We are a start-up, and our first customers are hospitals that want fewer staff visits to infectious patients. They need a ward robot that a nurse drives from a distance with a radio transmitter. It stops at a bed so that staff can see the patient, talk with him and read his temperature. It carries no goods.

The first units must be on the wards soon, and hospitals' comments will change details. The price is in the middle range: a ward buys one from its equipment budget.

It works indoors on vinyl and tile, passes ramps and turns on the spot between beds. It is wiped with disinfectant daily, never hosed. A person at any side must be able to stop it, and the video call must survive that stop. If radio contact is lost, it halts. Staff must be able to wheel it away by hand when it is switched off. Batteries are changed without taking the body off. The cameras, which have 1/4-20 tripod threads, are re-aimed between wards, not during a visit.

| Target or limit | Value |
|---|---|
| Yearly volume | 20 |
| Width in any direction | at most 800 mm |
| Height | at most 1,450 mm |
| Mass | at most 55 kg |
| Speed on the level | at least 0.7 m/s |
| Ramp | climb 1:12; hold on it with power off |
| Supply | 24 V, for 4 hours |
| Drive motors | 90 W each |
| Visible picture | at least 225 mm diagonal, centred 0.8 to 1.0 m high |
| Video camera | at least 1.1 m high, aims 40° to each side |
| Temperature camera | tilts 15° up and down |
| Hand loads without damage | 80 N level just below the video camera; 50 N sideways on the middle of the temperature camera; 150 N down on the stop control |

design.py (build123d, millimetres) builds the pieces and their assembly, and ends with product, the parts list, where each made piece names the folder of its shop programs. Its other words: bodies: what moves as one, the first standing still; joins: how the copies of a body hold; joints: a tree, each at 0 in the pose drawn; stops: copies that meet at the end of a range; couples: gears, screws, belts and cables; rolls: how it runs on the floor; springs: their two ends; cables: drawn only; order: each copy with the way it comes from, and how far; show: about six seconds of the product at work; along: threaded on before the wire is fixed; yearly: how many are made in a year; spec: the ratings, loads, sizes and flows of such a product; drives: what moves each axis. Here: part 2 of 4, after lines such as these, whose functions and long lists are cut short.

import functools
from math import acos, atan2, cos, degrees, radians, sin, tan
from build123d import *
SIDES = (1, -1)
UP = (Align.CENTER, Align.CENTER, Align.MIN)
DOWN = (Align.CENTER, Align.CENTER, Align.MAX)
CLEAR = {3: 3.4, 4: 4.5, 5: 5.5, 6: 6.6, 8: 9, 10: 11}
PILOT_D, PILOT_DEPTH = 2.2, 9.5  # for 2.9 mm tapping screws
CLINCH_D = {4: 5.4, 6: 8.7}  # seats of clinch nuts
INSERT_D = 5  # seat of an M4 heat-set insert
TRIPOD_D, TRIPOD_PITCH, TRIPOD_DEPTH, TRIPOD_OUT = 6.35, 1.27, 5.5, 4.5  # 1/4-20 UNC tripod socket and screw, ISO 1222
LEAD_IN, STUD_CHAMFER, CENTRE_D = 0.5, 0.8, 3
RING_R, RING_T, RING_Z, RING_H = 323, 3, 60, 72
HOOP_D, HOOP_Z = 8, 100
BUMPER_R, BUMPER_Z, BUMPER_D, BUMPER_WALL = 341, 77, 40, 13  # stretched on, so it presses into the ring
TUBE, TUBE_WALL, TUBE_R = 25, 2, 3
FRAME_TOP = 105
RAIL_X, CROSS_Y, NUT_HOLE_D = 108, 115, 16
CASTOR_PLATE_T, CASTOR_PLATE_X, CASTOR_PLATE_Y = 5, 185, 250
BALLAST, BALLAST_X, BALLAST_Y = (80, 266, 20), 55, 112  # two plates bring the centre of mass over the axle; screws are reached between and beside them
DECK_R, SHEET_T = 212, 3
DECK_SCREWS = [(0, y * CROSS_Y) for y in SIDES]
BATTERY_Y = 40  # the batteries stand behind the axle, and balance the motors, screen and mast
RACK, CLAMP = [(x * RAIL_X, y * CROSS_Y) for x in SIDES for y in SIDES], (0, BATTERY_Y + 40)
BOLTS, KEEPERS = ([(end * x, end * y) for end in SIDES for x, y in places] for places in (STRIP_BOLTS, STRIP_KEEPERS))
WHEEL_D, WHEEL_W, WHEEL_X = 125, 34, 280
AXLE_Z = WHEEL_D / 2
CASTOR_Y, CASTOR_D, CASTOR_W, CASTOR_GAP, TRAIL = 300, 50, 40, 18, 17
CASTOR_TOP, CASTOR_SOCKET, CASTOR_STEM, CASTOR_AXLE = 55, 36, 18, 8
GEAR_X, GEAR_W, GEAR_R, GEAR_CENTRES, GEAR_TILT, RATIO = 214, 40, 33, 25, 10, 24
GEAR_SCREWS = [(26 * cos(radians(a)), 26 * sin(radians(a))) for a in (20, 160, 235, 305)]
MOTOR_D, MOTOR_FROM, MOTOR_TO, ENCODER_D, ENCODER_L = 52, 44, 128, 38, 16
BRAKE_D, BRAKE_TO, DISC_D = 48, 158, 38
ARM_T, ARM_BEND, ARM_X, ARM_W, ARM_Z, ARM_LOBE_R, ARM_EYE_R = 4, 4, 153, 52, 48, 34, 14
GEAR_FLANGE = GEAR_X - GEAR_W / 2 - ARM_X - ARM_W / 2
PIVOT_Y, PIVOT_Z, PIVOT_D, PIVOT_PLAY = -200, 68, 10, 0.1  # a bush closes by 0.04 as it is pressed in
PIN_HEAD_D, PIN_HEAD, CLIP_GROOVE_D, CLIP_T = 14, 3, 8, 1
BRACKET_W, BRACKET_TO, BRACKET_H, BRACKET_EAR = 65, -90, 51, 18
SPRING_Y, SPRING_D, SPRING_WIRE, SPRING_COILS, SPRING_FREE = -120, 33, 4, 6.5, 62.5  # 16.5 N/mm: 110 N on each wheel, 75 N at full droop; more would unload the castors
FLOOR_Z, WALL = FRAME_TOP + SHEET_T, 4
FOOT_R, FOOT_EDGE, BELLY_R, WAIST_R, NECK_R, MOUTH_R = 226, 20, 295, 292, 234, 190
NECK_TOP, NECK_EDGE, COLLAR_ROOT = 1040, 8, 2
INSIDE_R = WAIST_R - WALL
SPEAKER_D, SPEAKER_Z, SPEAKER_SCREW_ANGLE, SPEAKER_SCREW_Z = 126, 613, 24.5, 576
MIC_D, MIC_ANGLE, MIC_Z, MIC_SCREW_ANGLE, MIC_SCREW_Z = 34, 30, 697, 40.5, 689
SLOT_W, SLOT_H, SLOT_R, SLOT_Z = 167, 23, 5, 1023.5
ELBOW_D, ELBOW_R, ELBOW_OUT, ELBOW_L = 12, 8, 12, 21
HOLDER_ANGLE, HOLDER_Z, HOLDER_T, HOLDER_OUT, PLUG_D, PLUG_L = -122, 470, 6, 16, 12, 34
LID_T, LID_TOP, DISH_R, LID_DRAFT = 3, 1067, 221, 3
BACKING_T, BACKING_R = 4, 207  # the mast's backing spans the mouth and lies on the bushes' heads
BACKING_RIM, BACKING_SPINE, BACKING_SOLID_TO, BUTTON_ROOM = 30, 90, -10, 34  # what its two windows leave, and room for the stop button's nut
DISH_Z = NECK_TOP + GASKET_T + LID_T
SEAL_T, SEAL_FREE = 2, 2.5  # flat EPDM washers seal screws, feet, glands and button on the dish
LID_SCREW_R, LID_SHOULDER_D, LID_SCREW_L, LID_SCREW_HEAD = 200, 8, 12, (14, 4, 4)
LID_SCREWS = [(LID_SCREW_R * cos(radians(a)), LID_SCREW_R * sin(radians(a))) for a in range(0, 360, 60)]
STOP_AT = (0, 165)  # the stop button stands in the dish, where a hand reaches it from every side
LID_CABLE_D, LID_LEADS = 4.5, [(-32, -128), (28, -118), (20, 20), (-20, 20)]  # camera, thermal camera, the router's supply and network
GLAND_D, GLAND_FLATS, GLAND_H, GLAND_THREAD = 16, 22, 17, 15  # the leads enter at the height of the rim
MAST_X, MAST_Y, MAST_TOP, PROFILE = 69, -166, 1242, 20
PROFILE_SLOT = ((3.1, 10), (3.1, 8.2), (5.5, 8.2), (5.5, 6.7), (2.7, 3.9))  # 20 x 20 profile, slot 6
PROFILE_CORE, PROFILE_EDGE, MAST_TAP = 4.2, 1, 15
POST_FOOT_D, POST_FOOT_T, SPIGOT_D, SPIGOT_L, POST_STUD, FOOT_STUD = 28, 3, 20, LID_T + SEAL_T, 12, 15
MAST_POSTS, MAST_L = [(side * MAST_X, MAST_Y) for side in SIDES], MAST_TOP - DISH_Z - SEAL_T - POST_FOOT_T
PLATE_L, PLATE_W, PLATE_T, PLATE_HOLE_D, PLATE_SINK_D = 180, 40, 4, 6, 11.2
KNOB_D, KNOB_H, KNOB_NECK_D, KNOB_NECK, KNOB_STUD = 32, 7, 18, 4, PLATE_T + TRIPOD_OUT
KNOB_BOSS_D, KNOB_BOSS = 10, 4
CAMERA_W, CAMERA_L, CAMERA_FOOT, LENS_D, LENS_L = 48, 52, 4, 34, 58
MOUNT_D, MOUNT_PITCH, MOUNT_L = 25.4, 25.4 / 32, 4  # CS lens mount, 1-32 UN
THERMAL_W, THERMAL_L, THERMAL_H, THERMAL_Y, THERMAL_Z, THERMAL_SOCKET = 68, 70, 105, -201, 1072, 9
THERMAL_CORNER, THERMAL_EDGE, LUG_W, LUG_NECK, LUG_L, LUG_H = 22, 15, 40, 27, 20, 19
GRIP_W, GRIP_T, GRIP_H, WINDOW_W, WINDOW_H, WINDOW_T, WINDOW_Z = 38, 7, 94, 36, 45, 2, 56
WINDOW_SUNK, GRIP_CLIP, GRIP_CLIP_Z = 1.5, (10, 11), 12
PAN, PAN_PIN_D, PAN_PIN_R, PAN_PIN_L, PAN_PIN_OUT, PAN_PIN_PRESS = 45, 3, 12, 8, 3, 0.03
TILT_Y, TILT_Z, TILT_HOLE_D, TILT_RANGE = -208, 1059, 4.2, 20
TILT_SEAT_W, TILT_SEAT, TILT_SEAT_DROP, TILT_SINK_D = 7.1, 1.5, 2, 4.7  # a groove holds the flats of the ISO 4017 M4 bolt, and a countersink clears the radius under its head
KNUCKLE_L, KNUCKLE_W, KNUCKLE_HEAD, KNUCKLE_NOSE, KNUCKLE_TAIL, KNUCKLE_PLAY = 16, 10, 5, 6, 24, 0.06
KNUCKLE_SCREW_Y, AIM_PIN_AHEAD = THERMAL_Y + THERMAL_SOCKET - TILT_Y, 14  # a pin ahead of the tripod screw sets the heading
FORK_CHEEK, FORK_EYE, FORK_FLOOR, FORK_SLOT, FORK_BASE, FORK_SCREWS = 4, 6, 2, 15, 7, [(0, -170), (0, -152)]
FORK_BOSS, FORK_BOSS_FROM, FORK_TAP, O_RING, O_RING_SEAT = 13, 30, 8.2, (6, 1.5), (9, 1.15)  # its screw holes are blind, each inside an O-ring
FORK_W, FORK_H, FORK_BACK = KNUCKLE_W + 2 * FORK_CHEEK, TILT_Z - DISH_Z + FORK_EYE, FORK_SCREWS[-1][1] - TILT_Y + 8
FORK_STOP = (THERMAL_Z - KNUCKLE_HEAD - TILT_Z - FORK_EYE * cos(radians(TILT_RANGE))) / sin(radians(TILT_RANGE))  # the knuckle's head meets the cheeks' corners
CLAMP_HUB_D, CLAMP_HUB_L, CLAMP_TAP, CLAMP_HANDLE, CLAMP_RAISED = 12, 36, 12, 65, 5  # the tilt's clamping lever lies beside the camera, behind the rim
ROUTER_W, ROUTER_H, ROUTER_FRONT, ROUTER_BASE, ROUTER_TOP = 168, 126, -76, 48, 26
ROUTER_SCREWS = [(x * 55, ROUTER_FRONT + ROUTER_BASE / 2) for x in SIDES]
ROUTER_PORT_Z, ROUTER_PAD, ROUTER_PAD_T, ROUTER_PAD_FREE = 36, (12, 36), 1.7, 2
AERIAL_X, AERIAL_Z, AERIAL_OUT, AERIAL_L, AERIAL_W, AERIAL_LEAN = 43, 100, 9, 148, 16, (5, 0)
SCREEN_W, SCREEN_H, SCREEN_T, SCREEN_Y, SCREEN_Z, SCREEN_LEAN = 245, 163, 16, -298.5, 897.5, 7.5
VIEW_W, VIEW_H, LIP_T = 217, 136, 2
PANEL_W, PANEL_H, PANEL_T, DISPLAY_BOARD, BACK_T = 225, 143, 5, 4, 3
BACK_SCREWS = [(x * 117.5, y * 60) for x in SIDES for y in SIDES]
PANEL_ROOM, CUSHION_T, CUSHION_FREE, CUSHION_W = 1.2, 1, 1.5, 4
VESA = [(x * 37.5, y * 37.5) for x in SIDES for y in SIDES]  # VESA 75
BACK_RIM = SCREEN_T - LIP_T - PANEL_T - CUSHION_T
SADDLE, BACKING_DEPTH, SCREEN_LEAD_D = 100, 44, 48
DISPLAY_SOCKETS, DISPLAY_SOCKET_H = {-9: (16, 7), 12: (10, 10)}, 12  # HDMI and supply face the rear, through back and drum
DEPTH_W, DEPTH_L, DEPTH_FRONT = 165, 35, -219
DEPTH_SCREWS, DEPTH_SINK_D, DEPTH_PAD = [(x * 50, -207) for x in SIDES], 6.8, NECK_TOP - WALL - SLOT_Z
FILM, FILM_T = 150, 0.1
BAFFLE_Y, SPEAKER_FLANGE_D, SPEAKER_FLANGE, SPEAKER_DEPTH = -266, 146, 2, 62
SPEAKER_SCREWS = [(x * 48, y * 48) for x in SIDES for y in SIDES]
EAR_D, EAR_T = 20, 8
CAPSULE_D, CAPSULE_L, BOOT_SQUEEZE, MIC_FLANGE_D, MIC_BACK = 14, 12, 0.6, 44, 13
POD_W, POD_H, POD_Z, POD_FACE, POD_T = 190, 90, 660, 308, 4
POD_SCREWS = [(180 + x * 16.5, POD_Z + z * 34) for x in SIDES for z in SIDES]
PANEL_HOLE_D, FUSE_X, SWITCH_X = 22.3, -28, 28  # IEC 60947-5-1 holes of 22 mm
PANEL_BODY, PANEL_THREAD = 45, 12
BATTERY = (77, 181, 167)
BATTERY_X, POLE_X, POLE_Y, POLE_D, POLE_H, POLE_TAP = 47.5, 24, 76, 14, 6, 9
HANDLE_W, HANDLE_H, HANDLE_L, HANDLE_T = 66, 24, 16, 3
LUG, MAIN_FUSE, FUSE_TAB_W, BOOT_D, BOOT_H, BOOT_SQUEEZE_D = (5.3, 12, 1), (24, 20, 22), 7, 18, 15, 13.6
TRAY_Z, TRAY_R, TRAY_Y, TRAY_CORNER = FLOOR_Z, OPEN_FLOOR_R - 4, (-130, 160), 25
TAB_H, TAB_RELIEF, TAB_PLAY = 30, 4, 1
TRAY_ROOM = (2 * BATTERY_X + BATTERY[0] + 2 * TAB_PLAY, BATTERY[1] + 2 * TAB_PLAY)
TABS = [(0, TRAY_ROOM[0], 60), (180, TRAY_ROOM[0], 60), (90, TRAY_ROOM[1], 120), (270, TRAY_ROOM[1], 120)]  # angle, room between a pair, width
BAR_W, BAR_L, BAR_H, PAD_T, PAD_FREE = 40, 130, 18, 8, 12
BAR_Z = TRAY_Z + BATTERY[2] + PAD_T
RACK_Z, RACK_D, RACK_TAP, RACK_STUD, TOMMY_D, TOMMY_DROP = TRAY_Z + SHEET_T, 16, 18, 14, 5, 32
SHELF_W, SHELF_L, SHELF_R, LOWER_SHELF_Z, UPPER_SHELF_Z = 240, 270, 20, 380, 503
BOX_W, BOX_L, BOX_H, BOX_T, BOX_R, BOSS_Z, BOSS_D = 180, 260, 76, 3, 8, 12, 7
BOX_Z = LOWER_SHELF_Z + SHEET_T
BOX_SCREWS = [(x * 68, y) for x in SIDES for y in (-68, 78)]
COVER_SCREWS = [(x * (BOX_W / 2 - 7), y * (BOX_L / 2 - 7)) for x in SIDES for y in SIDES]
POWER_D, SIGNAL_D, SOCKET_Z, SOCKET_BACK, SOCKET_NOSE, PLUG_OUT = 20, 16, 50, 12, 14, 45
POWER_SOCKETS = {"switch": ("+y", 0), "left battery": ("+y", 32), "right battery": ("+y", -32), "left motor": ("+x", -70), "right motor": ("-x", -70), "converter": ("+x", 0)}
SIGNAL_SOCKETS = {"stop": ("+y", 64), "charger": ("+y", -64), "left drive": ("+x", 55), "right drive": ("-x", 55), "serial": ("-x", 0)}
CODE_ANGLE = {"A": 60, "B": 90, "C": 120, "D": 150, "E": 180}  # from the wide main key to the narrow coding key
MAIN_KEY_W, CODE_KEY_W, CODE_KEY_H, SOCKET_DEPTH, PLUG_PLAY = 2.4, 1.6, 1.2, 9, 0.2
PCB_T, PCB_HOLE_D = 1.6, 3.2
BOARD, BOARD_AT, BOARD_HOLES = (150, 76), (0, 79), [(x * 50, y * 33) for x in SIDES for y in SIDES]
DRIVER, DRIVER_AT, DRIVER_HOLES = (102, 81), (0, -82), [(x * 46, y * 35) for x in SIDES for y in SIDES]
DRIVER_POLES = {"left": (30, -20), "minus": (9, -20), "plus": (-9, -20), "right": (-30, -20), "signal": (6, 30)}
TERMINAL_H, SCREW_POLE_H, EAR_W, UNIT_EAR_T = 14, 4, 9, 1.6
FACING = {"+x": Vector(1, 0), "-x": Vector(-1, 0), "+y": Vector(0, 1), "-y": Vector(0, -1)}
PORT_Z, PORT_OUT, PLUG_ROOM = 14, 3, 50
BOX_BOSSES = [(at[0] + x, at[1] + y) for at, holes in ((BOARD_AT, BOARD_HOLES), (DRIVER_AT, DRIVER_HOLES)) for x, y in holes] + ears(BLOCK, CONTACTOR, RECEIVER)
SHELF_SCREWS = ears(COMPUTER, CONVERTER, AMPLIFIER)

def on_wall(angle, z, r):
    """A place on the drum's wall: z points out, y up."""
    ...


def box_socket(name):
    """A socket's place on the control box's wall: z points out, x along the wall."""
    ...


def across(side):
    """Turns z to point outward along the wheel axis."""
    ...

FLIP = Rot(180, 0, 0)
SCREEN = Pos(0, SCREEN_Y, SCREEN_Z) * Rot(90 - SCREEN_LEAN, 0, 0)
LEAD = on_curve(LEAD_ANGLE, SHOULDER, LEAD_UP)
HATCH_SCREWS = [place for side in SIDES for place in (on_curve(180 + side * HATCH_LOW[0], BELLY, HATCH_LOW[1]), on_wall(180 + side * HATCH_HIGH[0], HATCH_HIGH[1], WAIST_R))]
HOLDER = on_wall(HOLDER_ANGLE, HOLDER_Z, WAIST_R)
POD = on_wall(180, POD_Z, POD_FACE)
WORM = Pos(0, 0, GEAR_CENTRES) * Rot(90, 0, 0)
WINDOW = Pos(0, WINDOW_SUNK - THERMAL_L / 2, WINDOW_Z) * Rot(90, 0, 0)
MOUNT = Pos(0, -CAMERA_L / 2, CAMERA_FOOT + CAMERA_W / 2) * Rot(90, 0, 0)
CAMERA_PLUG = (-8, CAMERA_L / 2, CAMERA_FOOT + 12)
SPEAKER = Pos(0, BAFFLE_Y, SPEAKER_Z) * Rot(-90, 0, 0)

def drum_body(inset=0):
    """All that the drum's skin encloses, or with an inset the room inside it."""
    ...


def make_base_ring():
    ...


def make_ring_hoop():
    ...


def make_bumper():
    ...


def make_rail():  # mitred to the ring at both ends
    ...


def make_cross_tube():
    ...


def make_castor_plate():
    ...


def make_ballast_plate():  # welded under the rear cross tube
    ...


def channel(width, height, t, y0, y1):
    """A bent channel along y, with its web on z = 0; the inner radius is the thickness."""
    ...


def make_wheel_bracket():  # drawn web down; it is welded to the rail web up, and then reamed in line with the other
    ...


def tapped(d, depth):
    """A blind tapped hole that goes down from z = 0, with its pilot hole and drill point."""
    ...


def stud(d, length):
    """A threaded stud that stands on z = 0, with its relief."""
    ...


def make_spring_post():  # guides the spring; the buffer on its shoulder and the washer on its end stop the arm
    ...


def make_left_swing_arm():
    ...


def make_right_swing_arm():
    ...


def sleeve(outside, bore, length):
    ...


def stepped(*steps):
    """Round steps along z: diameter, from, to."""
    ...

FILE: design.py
def make_encoder():
    with BuildPart() as encoder:
        add(stepped((ENCODER_D, BRAKE_TO, BRAKE_TO + ENCODER_L)))
        fillet(encoder.edges().sort_by(Axis.Z)[-1], 2)
        add(stepped((ENCODER_D - 4, BRAKE_TO, BRAKE_TO + 10)), mode=Mode.SUBTRACT)
    return encoder.part


# ---------------------------------------------------------------- The bought castors


def make_castor_stem():
    with BuildPart() as stem:
        add(stepped((10, CASTOR_SOCKET, RING_Z + CASTOR_STEM)))
        with BuildSketch(Plane.XY.offset(CASTOR_TOP)):
            RegularPolygon(15 / 2, 6, major_radius=False)
        extrude(amount=RING_Z - CASTOR_TOP)
    return stem.part


def make_castor_body():
    with BuildPart() as body:
        with BuildSketch(Plane.YZ):
            with Locations((-TRAIL, CASTOR_D / 2)):
                Circle(CASTOR_D / 2 + 1)
                with Locations((0, -7)):
                    Rectangle(2 * CASTOR_D, CASTOR_D, align=(Align.CENTER, Align.MIN), mode=Mode.INTERSECT)
                Circle(CASTOR_AXLE / 2 + 0.1, mode=Mode.SUBTRACT)
        extrude(amount=CASTOR_GAP / 2 - 0.6, both=True)
        add(stepped((CASTOR_GAP - 1, CASTOR_SOCKET - 4, CASTOR_TOP)))
        add(stepped((10.2, CASTOR_SOCKET - 0.5, CASTOR_TOP)), mode=Mode.SUBTRACT)
    return body.part


def make_castor_wheel():
    with BuildPart() as wheel:
        add(stepped((CASTOR_D, CASTOR_GAP / 2, CASTOR_W / 2)))
        fillet(wheel.edges().sort_by(Axis.Z)[-1], 3)
        add(stepped((CASTOR_D - 12, CASTOR_W / 2 - 1.5, CASTOR_W / 2)), mode=Mode.SUBTRACT)
        mirror(about=Plane.XY)
        Cylinder(CASTOR_AXLE / 2, CASTOR_GAP)
    return wheel.part


# ---------------------------------------------------------------- Mast


def profile_outline():
    """The corners of the slotted profile, once round."""
    half = PROFILE / 2
    side = [(half - PROFILE_EDGE, half), *PROFILE_SLOT, *[(-x, y) for x, y in PROFILE_SLOT[::-1]], (PROFILE_EDGE - half, half)]
    return [point for turn in (lambda x, y: (x, y), lambda x, y: (-y, x), lambda x, y: (-x, -y), lambda x, y: (y, -x)) for point in [turn(*p) for p in side]]


def make_mast_post():
    with BuildPart() as post:
        with BuildSketch():
            Polygon(*profile_outline(), align=None)
            Circle(PROFILE_CORE / 2, mode=Mode.SUBTRACT)
        extrude(amount=MAST_L)
        with Locations(FLIP, (0, 0, MAST_L)):
            Cylinder(5 / 2, MAST_TAP, align=DOWN, mode=Mode.SUBTRACT)
    return post.part


def make_post_foot():  # solid, so that nothing runs down through it; its spigot stands on the backing, and sets its seal's squeeze
    with BuildPart() as foot:
        Cylinder(SPIGOT_D / 2, SPIGOT_L, align=DOWN)
        chamfer(foot.edges().sort_by(Axis.Z)[0], LEAD_IN)
        Cylinder(POST_FOOT_D / 2, POST_FOOT_T, align=UP)
        with Locations((0, 0, POST_FOOT_T)):
            add(stud(5, POST_STUD))
        with Locations(Pos(0, 0, -SPIGOT_L) * FLIP):
            add(stud(6, FOOT_STUD))
    return foot.part


def make_mast_plate():
    with BuildPart() as plate:
        with BuildSketch():
            RectangleRounded(PLATE_L, PLATE_W, 4)
            Circle(CLEAR[6] / 2, mode=Mode.SUBTRACT)
            SlotArc(CenterArc((0, 0), PAN_PIN_R, -89 - PAN, 2 * PAN - 2), PAN_PIN_D + 0.4, mode=Mode.SUBTRACT)  # ends the camera's pan
        extrude(amount=PLATE_T)
        with Locations(*[(side * MAST_X, 0, PLATE_T) for side in SIDES]):
            CounterSinkHole(PLATE_HOLE_D / 2, PLATE_SINK_D / 2, counter_sink_angle=90)
    return plate.part


def make_mast_backing():  # the six lid screws bolt it to the drum's rim, so the mast's loads pass the lid by
    with BuildSketch() as windows:
        Circle(BACKING_R - BACKING_RIM)
        with Locations((0, BACKING_SOLID_TO)):
            Rectangle(2 * BACKING_R, BACKING_R, align=(Align.CENTER, Align.MAX), mode=Mode.SUBTRACT)
        Rectangle(BACKING_SPINE, 2 * BACKING_R, mode=Mode.SUBTRACT)
        fillet(windows.vertices(), 15)
    with BuildPart() as plate:
        with BuildSketch():
            Circle(BACKING_R)
            add(windows.sketch, mode=Mode.SUBTRACT)
            for d, places in ((CLEAR[5], LID_SCREWS), (CLEAR[6], MAST_POSTS), (CLEAR[4], ROUTER_SCREWS + FORK_SCREWS), (GLAND_D + 0.5, LID_LEADS), (BUTTON_ROOM, [STOP_AT])):
                with Locations(*places):
                    Circle(d / 2, mode=Mode.SUBTRACT)
        extrude(amount=BACKING_T)
    return plate.part


def make_camera_knob():  # knurled; it draws the camera down on the mast plate
    with BuildPart() as knob:
        add(stepped((KNOB_D, -KNOB_NECK - KNOB_H, -KNOB_NECK)))
        chamfer(knob.edges().filter_by(GeomType.CIRCLE).sort_by(Axis.Z)[-1], 1)
        Cylinder(KNOB_NECK_D / 2, KNOB_NECK, align=DOWN)
        Cylinder(KNOB_BOSS_D / 2, KNOB_NECK + KNOB_H + KNOB_BOSS, align=DOWN)
        add(stud(TRIPOD_D, KNOB_STUD))
    return knob.part


def make_camera():
    with BuildPart() as camera:
        with Locations((0, 0, CAMERA_FOOT)):
            Box(CAMERA_W, CAMERA_L, CAMERA_W, align=UP)
        fillet(camera.edges().filter_by(Axis.Y), 5)
        fillet(camera.faces().filter_by(Plane.XZ).edges(), 1.5)
        with BuildSketch():
            RectangleRounded(26, 34, 3)
        extrude(amount=CAMERA_FOOT)
        with Locations(CAMERA_PLUG):
            Box(12, 2 * PORT_OUT, 8)
        with Locations(MOUNT):
            Cylinder(MOUNT_D / 2, MOUNT_L + 2, align=DOWN, mode=Mode.SUBTRACT)
        Cylinder(TRIPOD_D / 2, TRIPOD_DEPTH, align=UP, mode=Mode.SUBTRACT)
        with Locations((0, -PAN_PIN_R)):
            Cylinder((PAN_PIN_D - PAN_PIN_PRESS) / 2, PAN_PIN_L - PAN_PIN_OUT, align=UP, mode=Mode.SUBTRACT)
    return camera.part


def make_lens():  # mount, zoom ring, focus ring and hood
    with BuildPart() as lens:
        add(stepped((MOUNT_D, -MOUNT_L, 0), (LENS_D + 2, 0, 5), (LENS_D - 4, 5, LENS_L), (LENS_D, 9, 21), (LENS_D, 25, 37), (LENS_D - 1, 42, LENS_L)))
        chamfer(lens.edges().filter_by(GeomType.CIRCLE).sort_by(Axis.Z)[-1], 1.5)
        add(stepped((LENS_D - 9, LENS_L - 4, LENS_L)), mode=Mode.SUBTRACT)
    return lens.part


@functools.cache
def thermal_body():
    with BuildPart() as body:
        with BuildSketch(Plane.YZ):
            RectangleRounded(THERMAL_L, THERMAL_H, THERMAL_CORNER, align=(Align.CENTER, Align.MIN))
        extrude(amount=THERMAL_W / 2, both=True)
        fillet(body.faces().filter_by(Plane.YZ).edges(), THERMAL_EDGE)
    return body.part


def grip_room():
    with BuildPart() as room:
        with BuildSketch(Plane.YZ.offset(THERMAL_W / 2 - GRIP_T)):
            with Locations((0, GRIP_H)):
                RectangleRounded(GRIP_W, 2 * GRIP_H, 5, align=(Align.CENTER, Align.MAX))
        extrude(amount=2 * GRIP_T)
    return room.part


def make_thermal_grip():
    with BuildPart() as grip:
        add(thermal_body())
        add(grip_room(), mode=Mode.INTERSECT)
        with BuildSketch(Plane.YZ.offset(THERMAL_W / 2 - GRIP_T)):  # the clip at its foot
            with Locations((0, GRIP_CLIP_Z)):
                RectangleRounded(*GRIP_CLIP, 1.5)
        extrude(amount=GRIP_T + 1)
    return grip.part


def window_pane(thick=WINDOW_T):
    with BuildPart() as pane:
        with BuildSketch():
            RectangleRounded(WINDOW_W, WINDOW_H, 5)
        extrude(amount=-thick)
    return pane.part


def make_thermal_window():
    with BuildPart() as window:
        add(window_pane())
        for y, d in ((-2, 14), (13, 5)):  # infrared lens and visible-light lens
            with Locations((0, y)):
                Cone(d / 2 - 1, d / 2, 1, align=DOWN, mode=Mode.SUBTRACT)
    return window.part


def make_thermal_camera():
    with BuildPart() as lug:
        with BuildSketch(Plane.XZ) as outline:
            Polygon((-LUG_NECK / 2, -2), (LUG_NECK / 2, -2), (LUG_NECK / 2, LUG_H / 3), (LUG_W / 2, LUG_H / 2), (LUG_W / 2, LUG_H), (-LUG_W / 2, LUG_H), (-LUG_W / 2, LUG_H / 2), (-LUG_NECK / 2, LUG_H / 3), align=None)
            fillet(outline.vertices().group_by(Axis.Y)[-1], 3)
        extrude(amount=LUG_L / 2, both=True)
    with BuildPart() as camera:
        add(thermal_body())
        with Locations((0, 0, THERMAL_H)):
            add(lug.part)
        with PolarLocations(0, 2):
            add(grip_room(), mode=Mode.SUBTRACT)
        add(WINDOW * Pos(0, 0, WINDOW_SUNK) * window_pane(WINDOW_SUNK + WINDOW_T), mode=Mode.SUBTRACT)
        with Locations((0, THERMAL_SOCKET)):
            Cylinder(TRIPOD_D / 2, TRIPOD_DEPTH, align=UP, mode=Mode.SUBTRACT)
        with Locations((0, THERMAL_SOCKET - AIM_PIN_AHEAD)):
            Cylinder(PAN_PIN_D / 2 + 0.05, PAN_PIN_OUT + 1, align=UP, mode=Mode.SUBTRACT)
    return camera.part


def make_knuckle():  # a pin and a tripod screw hold the thermal camera on its head; its tongue swings in the fork
    drop = THERMAL_Z - TILT_Z
    with BuildPart() as knuckle:
        with Locations((0, -KNUCKLE_L / 2)):
            Box(FORK_W, KNUCKLE_L / 2 + KNUCKLE_TAIL, KNUCKLE_HEAD, align=(Align.CENTER, Align.MIN, Align.MAX))
        Box(KNUCKLE_W - KNUCKLE_PLAY, KNUCKLE_L, drop + KNUCKLE_NOSE, align=DOWN)
        with Locations(Plane.YZ * Pos(0, -drop)):
            Hole(TILT_HOLE_D / 2)
        with Locations((0, KNUCKLE_SCREW_Y)):
            Hole(CLEAR[6] / 2)
        with Locations((0, KNUCKLE_SCREW_Y - AIM_PIN_AHEAD)):
            Cylinder((PAN_PIN_D - PAN_PIN_PRESS) / 2, PAN_PIN_L - PAN_PIN_OUT, align=DOWN, mode=Mode.SUBTRACT)
    return knuckle.part


def make_fork():  # a bolt's head lies in one cheek, where it can't turn, and a clamping lever on the bolt squeezes both on the knuckle
    with BuildPart() as fork:
        with BuildSketch(Plane.YZ):
            Polygon((-FORK_STOP, 0), (FORK_BACK, 0), (FORK_BACK, FORK_BOSS), (FORK_BOSS_FROM, FORK_BOSS), (FORK_BOSS_FROM, FORK_BASE), (FORK_STOP, FORK_BASE), (FORK_STOP, FORK_H), (-FORK_STOP, FORK_H), align=None)
        extrude(amount=FORK_W / 2, both=True)
        with BuildSketch(Plane.XY.offset(FORK_FLOOR)):
            SlotOverall(2 * FORK_SLOT, KNUCKLE_W, rotation=90)
        extrude(amount=FORK_H, mode=Mode.SUBTRACT)
        with BuildSketch(Plane.YZ.offset(-FORK_W / 2)):
            SlotCenterPoint((0, FORK_H), (0, FORK_H - FORK_EYE - TILT_SEAT_DROP), TILT_SEAT_W)
        extrude(amount=TILT_SEAT, mode=Mode.SUBTRACT)
        with Locations(Pos(TILT_SEAT - FORK_W / 2, 0, FORK_H - FORK_EYE) * across(-1)):
            CounterSinkHole(TILT_HOLE_D / 2, TILT_SINK_D / 2, FORK_W, counter_sink_angle=90)
        with Locations(*[Pos(x, y - TILT_Y) * FLIP for x, y in FORK_SCREWS]):
            Cylinder(O_RING_SEAT[0] / 2, O_RING_SEAT[1], align=DOWN, mode=Mode.SUBTRACT)
            add(tapped(4, FORK_TAP), mode=Mode.SUBTRACT)
    return fork.part


def make_tilt_nut():  # a clamping lever with a long hub; its handle is pulled out to be set at any angle
    with BuildPart() as lever:
        Cylinder(CLAMP_HUB_D / 2, CLAMP_HUB_L, align=UP)
        with BuildSketch(Plane.XY.offset(CLAMP_HUB_L)):
            SlotCenterPoint((0, CLAMP_HANDLE / 2), (0, CLAMP_HANDLE - 3), 6)
        extrude(amount=-6)
        Cylinder(4 / 2, CLAMP_TAP, align=UP, mode=Mode.SUBTRACT)
    return lever.part


def make_router():
    with BuildPart() as router:
        with BuildSketch(Plane.YZ):
            Polygon((0, 0), (ROUTER_BASE, 0), (ROUTER_TOP, ROUTER_H), (0, ROUTER_H), align=None)
        extrude(amount=ROUTER_W / 2, both=True)
        fillet(router.edges().filter_by(lambda e: e.center().Z > 0), 5)
        with Locations(*[(side * AERIAL_X, ROUTER_TOP, AERIAL_Z) for side in SIDES]):  # aerial sockets
            Cylinder(6, AERIAL_OUT, rotation=(-90, 0, 0), align=UP)
        with Locations((0, ROUTER_BASE - 6, ROUTER_PORT_Z)):  # supply and network sockets
            Box(56, 12, 14)
        with Locations(*[(x, y - ROUTER_FRONT) for x, y in ROUTER_SCREWS]):
            Cylinder(4 / 2, 8, align=UP, mode=Mode.SUBTRACT)
    return router.part


def make_router_pad():  # drawn free; a foot for the router, which seals its blind screw hole on the dish
    with BuildPart() as pad:
        with BuildSketch():
            RectangleRounded(*ROUTER_PAD, 3)
            Circle(CLEAR[4] / 2, mode=Mode.SUBTRACT)
        extrude(amount=ROUTER_PAD_FREE)
    return pad.part


def make_aerial():
    with BuildPart() as aerial:
        with BuildSketch(Plane.XZ):
            with Locations((0, -AERIAL_W / 2)):
                RectangleRounded(AERIAL_W, AERIAL_L + AERIAL_W / 2, 5, align=(Align.CENTER, Align.MIN))
        extrude(amount=-6)
        fillet(aerial.faces().filter_by(Plane.XZ).edges(), 1.5)
    return aerial.part


# ---------------------------------------------------------------- Screen


def make_screen_frame():
    with BuildPart() as frame:
        with BuildSketch():
            RectangleRounded(SCREEN_W, SCREEN_H, 3)
        extrude(amount=BACK_T - SCREEN_T)
        chamfer(frame.edges().group_by(Axis.Z)[-1], 1)
        Box(VIEW_W, VIEW_H, 2 * SCREEN_T, mode=Mode.SUBTRACT)
        with Locations((0, 0, -LIP_T)):
            Box(PANEL_W + PANEL_ROOM, PANEL_H + PANEL_ROOM, SCREEN_T, align=DOWN, mode=Mode.SUBTRACT)
        with Locations(*[(x, y, BACK_T - SCREEN_T) for x, y in BACK_SCREWS]):
            Cylinder(PILOT_D / 2, PILOT_DEPTH, align=UP, mode=Mode.SUBTRACT)
    return frame.part


def make_display():  # panel, with its driver board behind
    with BuildPart() as display:
        Box(PANEL_W, PANEL_H, PANEL_T, align=DOWN)
        with Locations((0, 0, -PANEL_T)):
            Box(110, 50, DISPLAY_BOARD, align=DOWN)
        for x, size in DISPLAY_SOCKETS.items():
            with Locations((x, 0, -PANEL_T)):
                Box(*size, DISPLAY_SOCKET_H, align=DOWN)
    return display.part


def make_screen_back():  # its rim carries the gasket that presses the panel against the frame's lip
    with BuildPart() as back:
        with BuildSketch():
            RectangleRounded(SCREEN_W, SCREEN_H, 3)
        extrude(amount=BACK_T)
        with BuildSketch():
            Rectangle(PANEL_W, PANEL_H)
            Rectangle(PANEL_W - 2 * CUSHION_W, PANEL_H - 2 * CUSHION_W, mode=Mode.SUBTRACT)
        extrude(amount=BACK_RIM)
        with GridLocations(124, 0, 2, 1):  # ribs
            Box(2, PANEL_H, BACK_RIM, align=UP)
        with GridLocations(0, 2 * VESA[0][1], 1, 2):
            Box(PANEL_W, 2, BACK_RIM, align=UP)
        with Locations(*VESA):
            Cylinder(6, BACK_RIM, align=UP)
            Hole(INSERT_D / 2)
        with Locations(*BACK_SCREWS):
            Hole(CLEAR[3] / 2)
        with GridLocations(170, 8, 2, 9):  # vents
            Box(24, 2.5, 2 * BACK_T, mode=Mode.SUBTRACT)
        Hole(SCREEN_LEAD_D / 2)
    return back.part


def make_display_gasket():  # drawn free; the back squeezes it
    with BuildPart() as gasket:
        with BuildSketch():
            Rectangle(PANEL_W, PANEL_H)
            Rectangle(PANEL_W - 2 * CUSHION_W, PANEL_H - 2 * CUSHION_W, mode=Mode.SUBTRACT)
        extrude(amount=CUSHION_FREE)
    return gasket.part


def saddle_block(z0, z1):
    """A frame round the VESA holes, from z0 to z1 behind the screen's face."""
    with BuildPart() as block:
        with BuildSketch(Plane.XY.offset(-z0)):
            RectangleRounded(SADDLE, SADDLE, 12)
            RectangleRounded(SADDLE - 44, SADDLE - 44, 8, mode=Mode.SUBTRACT)
            with Locations(*VESA):
                Circle(CLEAR[4] / 2, mode=Mode.SUBTRACT)
        extrude(amount=z0 - z1)
    return block.part

def make_screen_saddle():  # a wedge between the screen and the drum's shoulder
    with BuildPart() as saddle:
        add(saddle_block(SCREEN_T, BACKING_DEPTH))
        add(SCREEN.inverse() * drum_body(), mode=Mode.SUBTRACT)
    return saddle.part


def make_screen_backing():  # the same inside the drum
    with BuildPart() as backing:
        add(saddle_block(SCREEN_T, BACKING_DEPTH))
        add(SCREEN.inverse() * drum_body(WALL), mode=Mode.INTERSECT)
    return backing.part


def make_depth_camera():
    with BuildPart() as camera:
        with BuildSketch(Plane.XZ):
            RectangleRounded(DEPTH_W, SLOT_H - 1, SLOT_R + 1)
        extrude(amount=-DEPTH_L)
        with Locations(*[Plane.XZ * Pos(x, 0) for x in (-38, 0, 38)]):  # projector and lenses
            Cylinder(6, 2, align=DOWN, mode=Mode.SUBTRACT)
        with Locations(*[(x, y - DEPTH_FRONT, DEPTH_PAD) for x, y in DEPTH_SCREWS]):  # pads that lie under the drum's rim
            Cylinder(5, DEPTH_PAD, align=DOWN)
            Cylinder(3 / 2, 8, align=DOWN, mode=Mode.SUBTRACT)
    return camera.part


# ---------------------------------------------------------------- Speaker, microphones and rear panel


def waist(r):
    """A plain piece of the drum's straight middle."""
    with BuildPart() as part:
        Cylinder(r, NECK_TOP, align=UP, rotation=(0, 0, 45))
    return part.part


def make_speaker_film():  # closed, so that it can be wiped
    half = degrees(FILM / 2 / (INSIDE_R - FILM_T / 2))
    with BuildPart() as film:
        with BuildSketch(Plane.XZ.rotated((0, 0, -90 - half))):
            with Locations((INSIDE_R - FILM_T / 2, 0)):
                Rectangle(FILM_T, FILM)
        revolve(axis=Axis.Z, revolution_arc=2 * half)
    return film.part


def make_speaker_baffle():  # presses the film against the wall and carries the speaker
    ear_places = [on_wall(side * SPEAKER_SCREW_ANGLE, SPEAKER_SCREW_Z, INSIDE_R - EAR_T) for side in SIDES]
    with BuildPart() as baffle:
        with BuildSketch(Plane.XZ.offset(-BAFFLE_Y)):
            with Locations((0, SPEAKER_Z)):
                Circle(SPEAKER_FLANGE_D / 2 + 1)
        extrude(amount=WAIST_R + BAFFLE_Y)
        with BuildSketch(Plane.XY.offset(SPEAKER_SCREW_Z)):
            Circle(INSIDE_R)
            Circle(INSIDE_R - EAR_T + 1, mode=Mode.SUBTRACT)
            reach = WAIST_R * tan(radians(SPEAKER_SCREW_ANGLE))
            Polygon((0, 0), (-reach, -WAIST_R), (reach, -WAIST_R), align=None, mode=Mode.INTERSECT)
        extrude(amount=EAR_D / 2 - 1, both=True)
        add(waist(INSIDE_R - FILM_T), mode=Mode.INTERSECT)
        with Locations(*ear_places):
            Cylinder(EAR_D / 2, 2 * EAR_T, align=UP)
            Cylinder(CLEAR[5] / 2, 4 * EAR_T, mode=Mode.SUBTRACT)
        add(waist(INSIDE_R), mode=Mode.INTERSECT)
        with Locations(SPEAKER):
            Cylinder(SPEAKER_D / 2, 60, mode=Mode.SUBTRACT)
        with Locations(*[SPEAKER * Pos(place) for place in SPEAKER_SCREWS]):
            Cylinder(PILOT_D / 2, PILOT_DEPTH, align=DOWN, mode=Mode.SUBTRACT)
    return baffle.part


def make_speaker():  # flange, basket, cone and magnet
    r, throat = SPEAKER_D / 2, SPEAKER_DEPTH - 24
    with BuildPart() as speaker:
        with BuildSketch(Plane.XZ):
            Polygon((r - 4, 0), (SPEAKER_FLANGE_D / 2, 0), (SPEAKER_FLANGE_D / 2, SPEAKER_FLANGE), (r - 1, SPEAKER_FLANGE), (r - 8, 14), (28, throat), (40, throat), (40, SPEAKER_DEPTH), (0, SPEAKER_DEPTH), (0, 20), (16, 28), (r - 12, 4), align=None)
        revolve(axis=Axis.Z)
        with Locations(*SPEAKER_SCREWS):
            Hole(CLEAR[3] / 2)
        with Locations((0, 0, SPEAKER_DEPTH)):
            Box(24, 10, PORT_OUT, align=UP)
    return speaker.part


@functools.cache
def make_left_microphone_cup():
    """Fills the small opening from behind; an arm reaches to its screw."""
    mic, ear = on_wall(MIC_ANGLE, MIC_Z, INSIDE_R), on_wall(MIC_SCREW_ANGLE, MIC_SCREW_Z, INSIDE_R)
    span = (mic.inverse() * ear).position
    with BuildPart() as cup:
        with BuildSketch(Plane(mic * Pos(0, 0, -MIC_BACK))):
            Circle(MIC_FLANGE_D / 2)
            SlotCenterPoint((span.X / 2, span.Y / 2), (span.X, span.Y), EAR_D)
        extrude(amount=2 * MIC_BACK)
        add(waist(INSIDE_R), mode=Mode.INTERSECT)
        with Locations(ear * Pos(0, 0, -EAR_T)):
            Cylinder(EAR_D / 2 + 4, EAR_D, align=DOWN, mode=Mode.SUBTRACT)
            Cylinder(CLEAR[5] / 2, 4 * EAR_T, mode=Mode.SUBTRACT)
        add(mic * stepped((MIC_D - 0.6, -2, WALL - 1)))
        add(mic * stepped((CAPSULE_D, -MIC_BACK, CAPSULE_L - MIC_BACK), (4, -MIC_BACK, WALL)), mode=Mode.SUBTRACT)
    return cup.part


def make_right_microphone_cup():
    return mirror(make_left_microphone_cup(), Plane.YZ)


def make_rear_panel():
    with BuildPart() as pod:
        with BuildSketch(Plane(POD)):
            RectangleRounded(POD_W, POD_H, 12)
        extrude(amount=-50)
        fillet(pod.edges().group_by(Axis.Y)[-1], POD_T)
        with BuildSketch(Plane(POD).offset(-POD_T)):
            RectangleRounded(POD_W - 2 * POD_T, POD_H - 2 * POD_T, 9)
            with GridLocations(POD_W - 22, POD_H - 22, 2, 2):
                RectangleRounded(26, 22, 4, mode=Mode.SUBTRACT)
        extrude(amount=-50, mode=Mode.SUBTRACT)
        add(waist(WAIST_R), mode=Mode.SUBTRACT)
        with Locations(*[on_wall(angle, z, WAIST_R) for angle, z in POD_SCREWS]):
            Cylinder(INSERT_D / 2, 22, mode=Mode.SUBTRACT)
        with Locations(*[POD * Pos(-x, 0) for x in (FUSE_X, SWITCH_X)]):
            Cylinder(PANEL_HOLE_D / 2, 4 * POD_T, mode=Mode.SUBTRACT)
    return pod.part


def panel_device(*front):
    """A 22 mm panel device: its barrel behind the panel's face, and round steps before it."""
    return stepped((22, -PANEL_THREAD, 0), (20, -PANEL_BODY, -PANEL_THREAD), (29, 0, 5), *front)


def make_stop_button():
    with BuildPart() as button:
        add(panel_device((18, 5, 14), (40, 14, 26)))
        fillet(button.edges().sort_by(Axis.Z)[-1], 7)
    return button.part


def make_main_switch():
    with BuildPart() as switch:
        add(panel_device((24, 5, 11)))
        with BuildSketch(Plane.XY.offset(11)):
            SlotOverall(34, 8, rotation=90)
        extrude(amount=11)
    return switch.part


def make_fuse_holder():
    return panel_device((20, 5, 18))


def make_plug_holder():  # parks the charging plug
    with BuildPart() as holder:
        add(HOLDER * Pos(0, 0, HOLDER_OUT) * Rot(-90, 0, 0) * stepped((PLUG_D + 10, -PLUG_L - 3, -14)))
        with BuildSketch(Plane(HOLDER).offset(-1)):
            with Locations((0, -14)):
                RectangleRounded(PLUG_D + 2, PLUG_L + 12, 3)
        extrude(amount=1 + HOLDER_T)
        add(waist(WAIST_R), mode=Mode.SUBTRACT)
        add(HOLDER * Pos(0, 0, HOLDER_OUT) * Rot(-90, 0, 0) * stepped((PLUG_D + 0.6, -PLUG_L - 4, -13)), mode=Mode.SUBTRACT)
        with Locations(HOLDER * Pos(0, 0, HOLDER_OUT)):  # the lead leaves by this slot when the plug is lifted out
            Box(PLUG_D / 2, 4 * PLUG_L, PLUG_D, align=UP, mode=Mode.SUBTRACT)
        with Locations(HOLDER):
            Cylinder(CLEAR[4] / 2, 4 * HOLDER_T, mode=Mode.SUBTRACT)
    return holder.part


def make_charging_plug():  # its collar rests on the holder
    return stepped((PLUG_D, -PLUG_L - 6, -14), (PLUG_D + 3, -14, -8))


# ---------------------------------------------------------------- Batteries and rack


def make_battery_tray():
    """Lies on the deck under the rack's posts; four tabs are bent up round the batteries."""
    bend = 2 * SHEET_T
    with BuildPart() as tray:
        with BuildSketch():
            Circle(TRAY_R)
            with Locations((0, sum(TRAY_Y) / 2)):
                Rectangle(SHELF_W, TRAY_Y[1] - TRAY_Y[0], mode=Mode.INTERSECT)
            with Locations((0, BATTERY_Y)):
                RectangleRounded(TRAY_ROOM[0] + 2 * (bend + TAB_RELIEF), TRAY_ROOM[1] + 2 * (bend + TAB_RELIEF), TRAY_CORNER, mode=Mode.SUBTRACT)
            with Locations(*RACK, DECK_SCREWS[1]):
                Circle(CLEAR[6] / 2, mode=Mode.SUBTRACT)
        extrude(amount=SHEET_T)
        for angle, room, width in TABS:
            with BuildSketch(Plane(Pos(0, BATTERY_Y) * Rot(0, 0, angle) * Rot(90, 0, 0))):
                with Locations((room / 2, 0)):
                    RectangleRounded(4 * TAB_H, 4 * TAB_H, bend, align=Align.MIN)
                    with Locations((SHEET_T, SHEET_T)):
                        RectangleRounded(4 * TAB_H, 4 * TAB_H, SHEET_T, align=Align.MIN, mode=Mode.SUBTRACT)
                    Rectangle(2 * (bend + TAB_RELIEF), 2 * TAB_H, mode=Mode.INTERSECT)
            extrude(amount=width / 2, both=True)
    return tray.part


def make_battery():
    with BuildPart() as battery:
        Box(*BATTERY, align=UP)
        fillet(battery.edges().filter_by(Axis.Z), 4)
        with BuildSketch(Plane.XZ):  # carrying handle
            with Locations((0, BATTERY[2])):
                RectangleRounded(HANDLE_W, 2 * HANDLE_H, 3 * HANDLE_T)
                RectangleRounded(HANDLE_W - 2 * HANDLE_T, 2 * (HANDLE_H - HANDLE_T), 2 * HANDLE_T, mode=Mode.SUBTRACT)
        extrude(amount=HANDLE_L / 2, both=True)
        with Locations(*[(side * POLE_X, POLE_Y, BATTERY[2]) for side in SIDES]):
            Cylinder(POLE_D / 2, POLE_H, align=UP)
            with Locations((0, 0, POLE_H)):
                Cylinder(5 / 2, POLE_TAP, align=DOWN, mode=Mode.SUBTRACT)
    return battery.part


def make_main_fuse():
    """An insulated holder between the poles. Only its tab is screwed to the plus pole; the lead leaves behind the fuse."""
    with BuildPart() as fuse:
        with Locations((-POLE_X, 0, -POLE_H)):
            Box(*MAIN_FUSE, align=UP)
        fillet(fuse.edges().filter_by(Axis.Z), 3)
        with BuildSketch():
            Circle(LUG[1] / 2)
            Rectangle(POLE_X, FUSE_TAB_W, align=(Align.MAX, Align.CENTER))
            Circle(LUG[0] / 2, mode=Mode.SUBTRACT)
        extrude(amount=LUG[2])
    return fuse.part


def make_pole_boot():
    """Drawn free; it is stretched over pole and screw, and its slit lets the tab or the lead out."""
    with BuildPart() as boot:
        Cylinder(BOOT_D / 2, BOOT_H, align=UP)
        fillet(boot.edges().sort_by(Axis.Z)[-1], 2)
        Cylinder(BOOT_SQUEEZE_D / 2, BOOT_H - 2, align=UP, mode=Mode.SUBTRACT)
        Box(BOOT_D, FUSE_TAB_W + 0.4, BOOT_H - 3, align=(Align.MAX, Align.CENTER, Align.MIN), mode=Mode.SUBTRACT)
    return boot.part


def make_battery_bar():
    with BuildPart() as bar:
        add(channel(BAR_W, BAR_H, SHEET_T, -BAR_L / 2, BAR_L / 2))
        Hole(CLEAR[6] / 2)
    return bar.part


def make_bar_knob():
    with BuildPart() as knob:
        add(stepped((6, -16, 0), (14, 0, BAR_H), (BAR_W, BAR_H, BAR_H + 12)))
        with PolarLocations(BAR_W / 2 + 3, 7):
            Hole(6)
    return knob.part


def make_battery_pad():  # drawn free; the bar squeezes it
    with BuildPart() as pad:
        with BuildSketch():
            RectangleRounded(BAR_L - 4, BAR_W - 4 * SHEET_T, 2)
            Circle(RACK_D / 2 + 1, mode=Mode.SUBTRACT)
        extrude(amount=PAD_FREE)
    return pad.part


def pillar(length, studded=False):
    """A round post, tapped M6 at its top; at its foot tapped too, or with an M6 stud. A bar through its cross hole tightens it."""
    with BuildPart() as post:
        Cylinder(RACK_D / 2, length, align=UP)
        chamfer(post.edges().filter_by(GeomType.CIRCLE), LEAD_IN)
        with Locations((0, 0, length)):
            add(tapped(6, RACK_TAP), mode=Mode.SUBTRACT)
        with Locations(Plane.XZ * Pos(0, length - TOMMY_DROP)):
            Hole(TOMMY_D / 2)
        if studded:
            add(FLIP * stud(6, RACK_STUD))
        else:
            add(FLIP * tapped(6, RACK_TAP), mode=Mode.SUBTRACT)
    return post.part


def make_rack_post():
    return pillar(LOWER_SHELF_Z - RACK_Z)


def make_clamp_post():  # stands between the batteries; its length limits the pad's squeeze
    return pillar(BAR_Z - TRAY_Z)


def make_shelf_post():
    return pillar(UPPER_SHELF_Z - BOX_Z, studded=True)


def shelf(nuts):
    with BuildPart() as plate:
        with BuildSketch():
            RectangleRounded(SHELF_W, SHELF_L, SHELF_R)
            for d, places in ((CLEAR[6], RACK), (CLINCH_D[4], nuts)):
                with Locations(*places):
                    Circle(d / 2, mode=Mode.SUBTRACT)
        extrude(amount=SHEET_T)
    return plate.part


def make_lower_shelf():
    return shelf(BOX_SCREWS)


def make_upper_shelf():
    return shelf(SHELF_SCREWS)


# ---------------------------------------------------------------- Control box and electrics


def make_control_box():
    with BuildPart() as box:
        with BuildSketch():
            RectangleRounded(BOX_W, BOX_L, BOX_R)
        extrude(amount=BOX_H)
        with BuildSketch(Plane.XY.offset(BOX_T)):
            Rectangle(BOX_W - 2 * BOX_T, BOX_L - 2 * BOX_T)
            with Locations(*COVER_SCREWS):
                RectangleRounded(10, 10, 3, mode=Mode.SUBTRACT)
        extrude(amount=BOX_H, mode=Mode.SUBTRACT)
        with Locations(*BOX_BOSSES):
            Cylinder(BOSS_D / 2, BOSS_Z, align=UP)
        with Locations(*[(x, y, BOSS_Z) for x, y in BOX_BOSSES], *[(x, y, BOX_H) for x, y in COVER_SCREWS]):
            Cylinder(PILOT_D / 2, PILOT_DEPTH, align=DOWN, mode=Mode.SUBTRACT)
        with Locations(*BOX_SCREWS):
            Hole(CLEAR[4] / 2)
        for d, names in ((POWER_D, POWER_SOCKETS), (SIGNAL_D, SIGNAL_SOCKETS)):
            with Locations(*[box_socket(name) for name in names]):
                Cylinder(d / 2 + 0.25, 3 * BOX_T, mode=Mode.SUBTRACT)
    return box.part


def make_box_cover():  # clear, so that the board's lamp is seen
    with BuildPart() as cover:
        with BuildSketch():
            RectangleRounded(BOX_W, BOX_L, BOX_R)
            with Locations(*COVER_SCREWS):
                Circle(CLEAR[3] / 2, mode=Mode.SUBTRACT)
            with Locations(DRIVER_AT, BOARD_AT):
                with GridLocations(12, 0, 9, 1):  # vents
                    SlotOverall(50, 4, rotation=90, mode=Mode.SUBTRACT)
        extrude(amount=BOX_T)
    return cover.part


def bare_board(size, holes):
    with BuildPart() as board:
        with BuildSketch():
            Rectangle(*size)
            with Locations(*holes):
                Circle(PCB_HOLE_D / 2, mode=Mode.SUBTRACT)
        extrude(amount=PCB_T)
    return board.part


def make_controller_board():
    return bare_board(BOARD, BOARD_HOLES)


def make_motor_driver():
    with BuildPart() as driver:
        add(bare_board(DRIVER, DRIVER_HOLES))
        with Locations(*DRIVER_POLES.values()):
            Box(17, 12, TERMINAL_H, align=UP)
        with GridLocations(24, 0, 4, 1):  # capacitors
            Cylinder(6, 20, align=UP)
        with Locations((0, 15)):
            with GridLocations(11, 0, 8, 1):  # transistors
                Box(8, 10, 5, align=UP)
    return driver.part


def port(unit, ports, name):
    """Where a boxed unit's socket lies, from the unit's own origin, and the way it faces."""
    side, along = ports[name]
    way = FACING[side]
    reach = abs(way.X) * unit[0] / 2 + abs(way.Y) * unit[1] / 2 + PORT_OUT
    return way * reach + Vector(abs(way.Y) * along, abs(way.X) * along, PORT_Z), way


def boxed(unit, poles=None, ports=None, ribs=0, screw=3):
    """A bought electrical unit with ears, poles on its top, sockets in its sides and cooling ribs."""
    width, length, height, _, ear_places = unit
    with BuildPart() as part:
        with BuildSketch():
            RectangleRounded(width, length, 4)
        extrude(amount=height)
        for x, y in ear_places:
            with BuildSketch():
                SlotCenterPoint((x * 0.8, y * 0.8), (x, y), EAR_W)
                with Locations((x, y)):
                    Circle(CLEAR[screw] / 2, mode=Mode.SUBTRACT)
            extrude(amount=UNIT_EAR_T)
        for x, y in (poles or {}).values():
            with Locations((x, y, height)):
                Cylinder(4, SCREW_POLE_H, align=UP)
        for name in ports or {}:
            place, way = port(unit, ports, name)
            with Locations(Plane(place, z_dir=way, x_dir=(0, 0, 1))):
                Box(8, 12, 2 * PORT_OUT, align=DOWN)
        if ribs:
            with Locations((0, 0, height)):
                with GridLocations(width / (ribs + 1), 0, ribs, 1):
                    Box(3, length - 16, 8, mode=Mode.SUBTRACT)
    return part.part


# ---------------------------------------------------------------- Standard parts

CAP_HEAD = {4: (7, 4, 3), 5: (8.5, 5, 4), 6: (10, 6, 5)}  # across, high, key
BUTTON_HEAD = {4: (7.6, 2.2, 2.5), 5: (9.5, 2.75, 3), 6: (10.5, 3.3, 4), TRIPOD_D: (11.1, 3.4, 4)}
HEX_HEAD = {4: (7, 2.8)}  # across flats, high
SUNK_HEAD = {3: (6.72, 1.86, 2), 5: (11.2, 3.1, 3)}
WASHER = {4: (4.3, 9, 0.8), 5: (5.3, 10, 1), 6: (6.4, 12, 1.6)}  # bore, across, thick
CLINCH = {4: (7.9, 2), 6: (11, 4)}  # across, high
LOCK_NUT = {4: (7, 3.2, 5), 5: (8, 4.7, 6.2), 6: (10, 5.2, 7), 10: (16, 8.4, 11.4)}  # across flats, hexagon, high


def hexagon(flats, z0, z1):
    with BuildPart() as part:
        with BuildSketch(Plane.XY.offset(z0)):
            RegularPolygon(flats / 2, 6, major_radius=False)
        extrude(amount=z1 - z0)
    return part.part


def make_cap_screw(d, length):
    head, high, key = CAP_HEAD[d]
    with BuildPart() as screw:
        add(stepped((d, -length, 0), (head, 0, high)))
        add(hexagon(key, high / 2, high), mode=Mode.SUBTRACT)
    return screw.part


def make_hex_bolt(d, length):
    flats, high = HEX_HEAD[d]
    with BuildPart() as bolt:
        Cylinder(d / 2, length, align=DOWN)
        add(hexagon(flats, 0, high))
    return bolt.part


def make_button_screw(d, length):
    head, high, key = BUTTON_HEAD[d]
    with BuildPart() as screw:
        with BuildSketch(Plane.XZ):
            with BuildLine():
                Polyline((head / 4.4, high), (0, high), (0, -length), (d / 2, -length), (d / 2, 0), (head / 2, 0), (head / 2, high / 7))
                RadiusArc((head / 2, high / 7), (head / 4.4, high), -head / 2)
            make_face()
        revolve(axis=Axis.Z)
        add(hexagon(key, high / 3, high), mode=Mode.SUBTRACT)
    return screw.part


def make_sunk_screw(d, length):
    head, high, key = SUNK_HEAD[d]
    with BuildPart() as screw:
        Cylinder(d / 2, length, align=DOWN)
        Cone(d / 2, head / 2, high, align=DOWN)
        add(hexagon(key, -high / 2, 0), mode=Mode.SUBTRACT)
    return screw.part


def make_shoulder_screw():  # its shoulder clamps the backing on a bush, and sets its seal's squeeze on the lid
    head, high, key = LID_SCREW_HEAD
    with BuildPart() as screw:
        add(stepped((5, -LID_SCREW_L, 0), (LID_SHOULDER_D, 0, SPIGOT_L), (head, SPIGOT_L, SPIGOT_L + high)))
        chamfer(screw.edges().sort_by(Axis.Z)[-1], LEAD_IN)
        add(hexagon(key, SPIGOT_L + high / 3, SPIGOT_L + high), mode=Mode.SUBTRACT)
    return screw.part


def make_tapping_screw():
    return stepped((2.9, -9.5, 0), (5.5, 0, 2.4))


def make_washer(bore, outside, thick):
    return sleeve(outside, bore, thick)


def make_nut(d, flats, hexagon_high, high=0):
    with BuildPart() as nut:
        add(hexagon(flats, 0, hexagon_high))
        if high:
            Cylinder(0.47 * flats, high, align=UP)
        Hole(d / 2)
    return nut.part


def bored(bore, *steps):
    with BuildPart() as part:
        add(stepped(*steps))
        Hole(bore / 2)
    return part.part


def make_e_clip():
    with BuildPart() as clip:
        add(sleeve(16, CLIP_GROOVE_D, CLIP_T))
        Box(16, 6.6, 2 * CLIP_T, align=(Align.MIN, Align.CENTER, Align.CENTER), mode=Mode.SUBTRACT)
    return clip.part


def make_clinch_nut(d):
    return bored(d, (CLINCH_D[d], -0.9, 0), (CLINCH[d][0], 0, CLINCH[d][1]))


def make_o_ring(bore, cord):
    with BuildPart() as ring:
        Torus((bore + cord) / 2, cord / 2)
    return ring.part


def coded_insert(d, code, play=0):
    """The room in a socket's nose between its two keys, or, less the play, the plug's insert."""
    r = d / 2 - 3
    with BuildPart() as insert:
        with BuildSketch(Plane.XY.offset(SOCKET_NOSE)):
            Circle(r - play)
            for angle, width in ((0, MAIN_KEY_W), (CODE_ANGLE[code], CODE_KEY_W)):
                with PolarLocations(r, 1, angle):
                    Rectangle(2 * (CODE_KEY_H + play), width + 2 * play, mode=Mode.SUBTRACT)
        extrude(amount=play - SOCKET_DEPTH)
    return insert.part


def make_socket(d, code):  # its contacts are left out
    with BuildPart() as socket:
        add(stepped((d, -SOCKET_BACK, 0), (d + 5, 0, 3), (d - 2, 3, SOCKET_NOSE)))
        add(coded_insert(d, code), mode=Mode.SUBTRACT)
    return socket.part


def make_plug(d, code):  # coupling ring, insert, grip and cord clamp
    with BuildPart() as plug:
        add(stepped((d + 4, 4, 20), (d, 20, 36), (d - 4, 36, PLUG_OUT)))
        add(stepped((d - 2, 4, SOCKET_NOSE)), mode=Mode.SUBTRACT)
        add(coded_insert(d, code, PLUG_PLAY))
    return plug.part


def make_elbow_gland():
    bend = ELBOW_OUT - ELBOW_R
    with BuildPart() as gland:
        add(stepped((ELBOW_D, -8, bend)))
        add(hexagon(15, 0, 3))
        with BuildSketch(Plane.XY.offset(bend)):
            Circle(ELBOW_D / 2)
        revolve(axis=Axis((0, -ELBOW_R, bend), (1, 0, 0)), revolution_arc=90)
        outlet = Pos(0, 0, ELBOW_OUT) * Rot(90, 0, 0)
        add(outlet * stepped((ELBOW_D, ELBOW_R, ELBOW_L), (ELBOW_D + 3, ELBOW_R + 3, ELBOW_L - 2)))
        add(stepped((ELBOW_D / 2, -8, bend)), mode=Mode.SUBTRACT)
        with BuildSketch(Plane.XY.offset(bend)):
            Circle(ELBOW_D / 4)
        revolve(axis=Axis((0, -ELBOW_R, bend), (1, 0, 0)), revolution_arc=90, mode=Mode.SUBTRACT)
        add(outlet * stepped((ELBOW_D / 2, ELBOW_R, ELBOW_L)), mode=Mode.SUBTRACT)
    return gland.part


def make_lid_gland():  # body, seal and cap are split, so that they close round a lead that has its plugs; drawn as one
    with BuildPart() as gland:
        add(stepped((GLAND_D, -GLAND_THREAD, GLAND_H)))
        fillet(gland.edges().sort_by(Axis.Z)[-1], 2)
        add(hexagon(GLAND_FLATS, 0, 4))
        add(hexagon(GLAND_FLATS - 3, 7, GLAND_H - 3))
        Hole(LID_CABLE_D / 2)
    return gland.part


# ---------------------------------------------------------------- Places


def gearbox(side):
    return Pos(side * GEAR_X, 0, AXLE_Z) * Rot(GEAR_TILT, 0, 0)


def output(side):
    return gearbox(side) * across(side)


def wheel(side):
    return output(side) * Pos(0, 0, WHEEL_X - GEAR_X)


def motor(side, inboard=0):
    """Along the worm, with y turned so far from upright."""
    return gearbox(side) * WORM * Rot(0, 0, side * inboard)


def pivot_pin(side):
    return Pos(side * (ARM_X - BRACKET_W / 2), PIVOT_Y, PIVOT_Z) * across(side)


def spring_post(side):
    return Pos(side * ARM_X, SPRING_Y, FRAME_TOP - ARM_T) * FLIP


def on_box(name):
    return Pos(0, 0, BOX_Z) * box_socket(name)


def coded(codes, code):
    return [on_box(name) for name in codes[code]]


def unit_at(unit, z):
    return Pos(*unit[3], z)


def at(places, z):
    return [Pos(x, y, z) for x, y in places]


def lift(z):
    return Pos(0, 0, z)


NAMES = dict(zip(SIDES, ("left", "right")))
ENDS = {"front": -CASTOR_Y, "rear": CASTOR_Y}
RAIL_Z = FRAME_TOP - TUBE / 2
BOARDS_Z = BOX_Z + BOSS_Z
UNDER_LID = DISH_Z - LID_T - BACKING_T
CAMERA = Pos(0, MAST_Y, MAST_TOP + PLATE_T)
THERMAL = Pos(0, THERMAL_Y, THERMAL_Z)
TILT = Pos(0, TILT_Y, TILT_Z)
ROUTER = Pos(0, ROUTER_FRONT, DISH_Z + ROUTER_PAD_T)
FILM_AT = lift(SPEAKER_Z)
PARKED = HOLDER * Pos(0, 0, HOLDER_OUT) * Rot(-90, 0, 0)
BATTERIES = [Pos(side * BATTERY_X, BATTERY_Y, TRAY_Z) for side in SIDES]
PLUS_POLES, MINUS_POLES = ([battery * Pos(end * POLE_X, POLE_Y, BATTERY[2] + POLE_H) for battery in BATTERIES] for end in SIDES)
BOOTS = [place * lift(-POLE_H) for place in PLUS_POLES] + [place * lift(-POLE_H) * Rot(0, 0, -90) for place in MINUS_POLES]
STRIP_TOP = FLOOR_Z + WALL + SHEET_T
BOLT_SEATS = [Pos(x, y, FRAME_TOP - (TUBE_WALL if x else 0)) * FLIP for x, y in BOLTS]
LID_BUSHES = at(LID_SCREWS, NECK_TOP) + HATCH_SCREWS
BUSH_NUTS = [place * FLIP for place in at(LID_SCREWS, NECK_TOP - WALL)] + [place * lift(-WALL - 0.15) * FLIP for place in HATCH_SCREWS]
ON_SEAL = DISH_Z + SEAL_T
STOP = Pos(*STOP_AT, ON_SEAL)
BUSHES = {name: [Pos(side * ARM_X + end * ARM_W / 2, PIVOT_Y, PIVOT_Z) * across(-end) for end in SIDES] for side, name in NAMES.items()}
GEARBOX_SCREWS = [gearbox(side) * Pos(-side * (GEAR_W / 2 + GEAR_FLANGE + ARM_T), y, z) * across(-side) for side in SIDES for y, z in GEAR_SCREWS]
FACE_SCREWS = [on_wall(side * angle, z, WAIST_R) for angle, z in ((SPEAKER_SCREW_ANGLE, SPEAKER_SCREW_Z), (MIC_SCREW_ANGLE, MIC_SCREW_Z)) for side in SIDES]
FACE_NUTS = [place * lift(-WALL - EAR_T) * FLIP for place in FACE_SCREWS]
MICROPHONES = [on_wall(side * MIC_ANGLE, MIC_Z, INSIDE_R - MIC_BACK + CAPSULE_L) * FLIP for side in SIDES]
POD_WASHERS = [on_wall(angle, z, INSIDE_R) * FLIP for angle, z in POD_SCREWS]
PANEL = [POD * Pos(-x, 0) for x in (FUSE_X, SWITCH_X)]
VESA_WASHERS = [SCREEN * Pos(x, y, -BACKING_DEPTH) * FLIP for x, y in VESA]
HOLDER_NUT = HOLDER * lift(-WALL) * FLIP
LEAD_NUT = LEAD * lift(-WALL - 0.15) * FLIP

if __name__ == "__main__":
    assembly = Compound(children=[
        lift(RING_Z) * make_base_ring(),  # Base ring-1
        lift(HOOP_Z) * make_ring_hoop(),  # Ring hoop-1
        lift(BUMPER_Z) * make_bumper(),  # Bumper-1
        *[Rot(0, 0, a) * Pos(RAIL_X, 0, RAIL_Z) * make_rail() for a in (0, 180)],  # Rail
        *[Rot(0, 0, a) * Pos(CROSS_Y, 0, RAIL_Z) * make_cross_tube() for a in (90, 270)],  # Cross tube
        *[Pos(side * BALLAST_X, BALLAST_Y, FRAME_TOP - TUBE) * make_ballast_plate() for side in SIDES],  # Ballast plate
        *[Rot(0, 0, a) * lift(RING_Z) * make_castor_plate() for a in (180, 0)],  # Castor plate
        *[Pos(side * ARM_X, 0, FRAME_TOP) * Rot(0, 180, 0) * make_wheel_bracket() for side in SIDES],  # Wheel bracket
        *[spring_post(side) * make_spring_post() for side in SIDES],  # Spring post
        *[Pos(0, y, 0) * make_castor_stem() for y in ENDS.values()],  # Castor stem
        *[Pos(0, y, 0) * make_castor_body() for y in ENDS.values()],  # Castor body
        *[Pos(0, y - TRAIL, CASTOR_D / 2) * across(1) * make_castor_wheel() for y in ENDS.values()],  # Castor wheel
        *[Pos(0, y, RING_Z + CASTOR_PLATE_T) * make_nut(10, *LOCK_NUT[10]) for y in ENDS.values()],  # Castor nut
        Pos(ARM_X, 0, ARM_Z) * make_left_swing_arm(),  # Left swing arm-1
        Pos(-ARM_X, 0, ARM_Z) * make_right_swing_arm(),  # Right swing arm-1
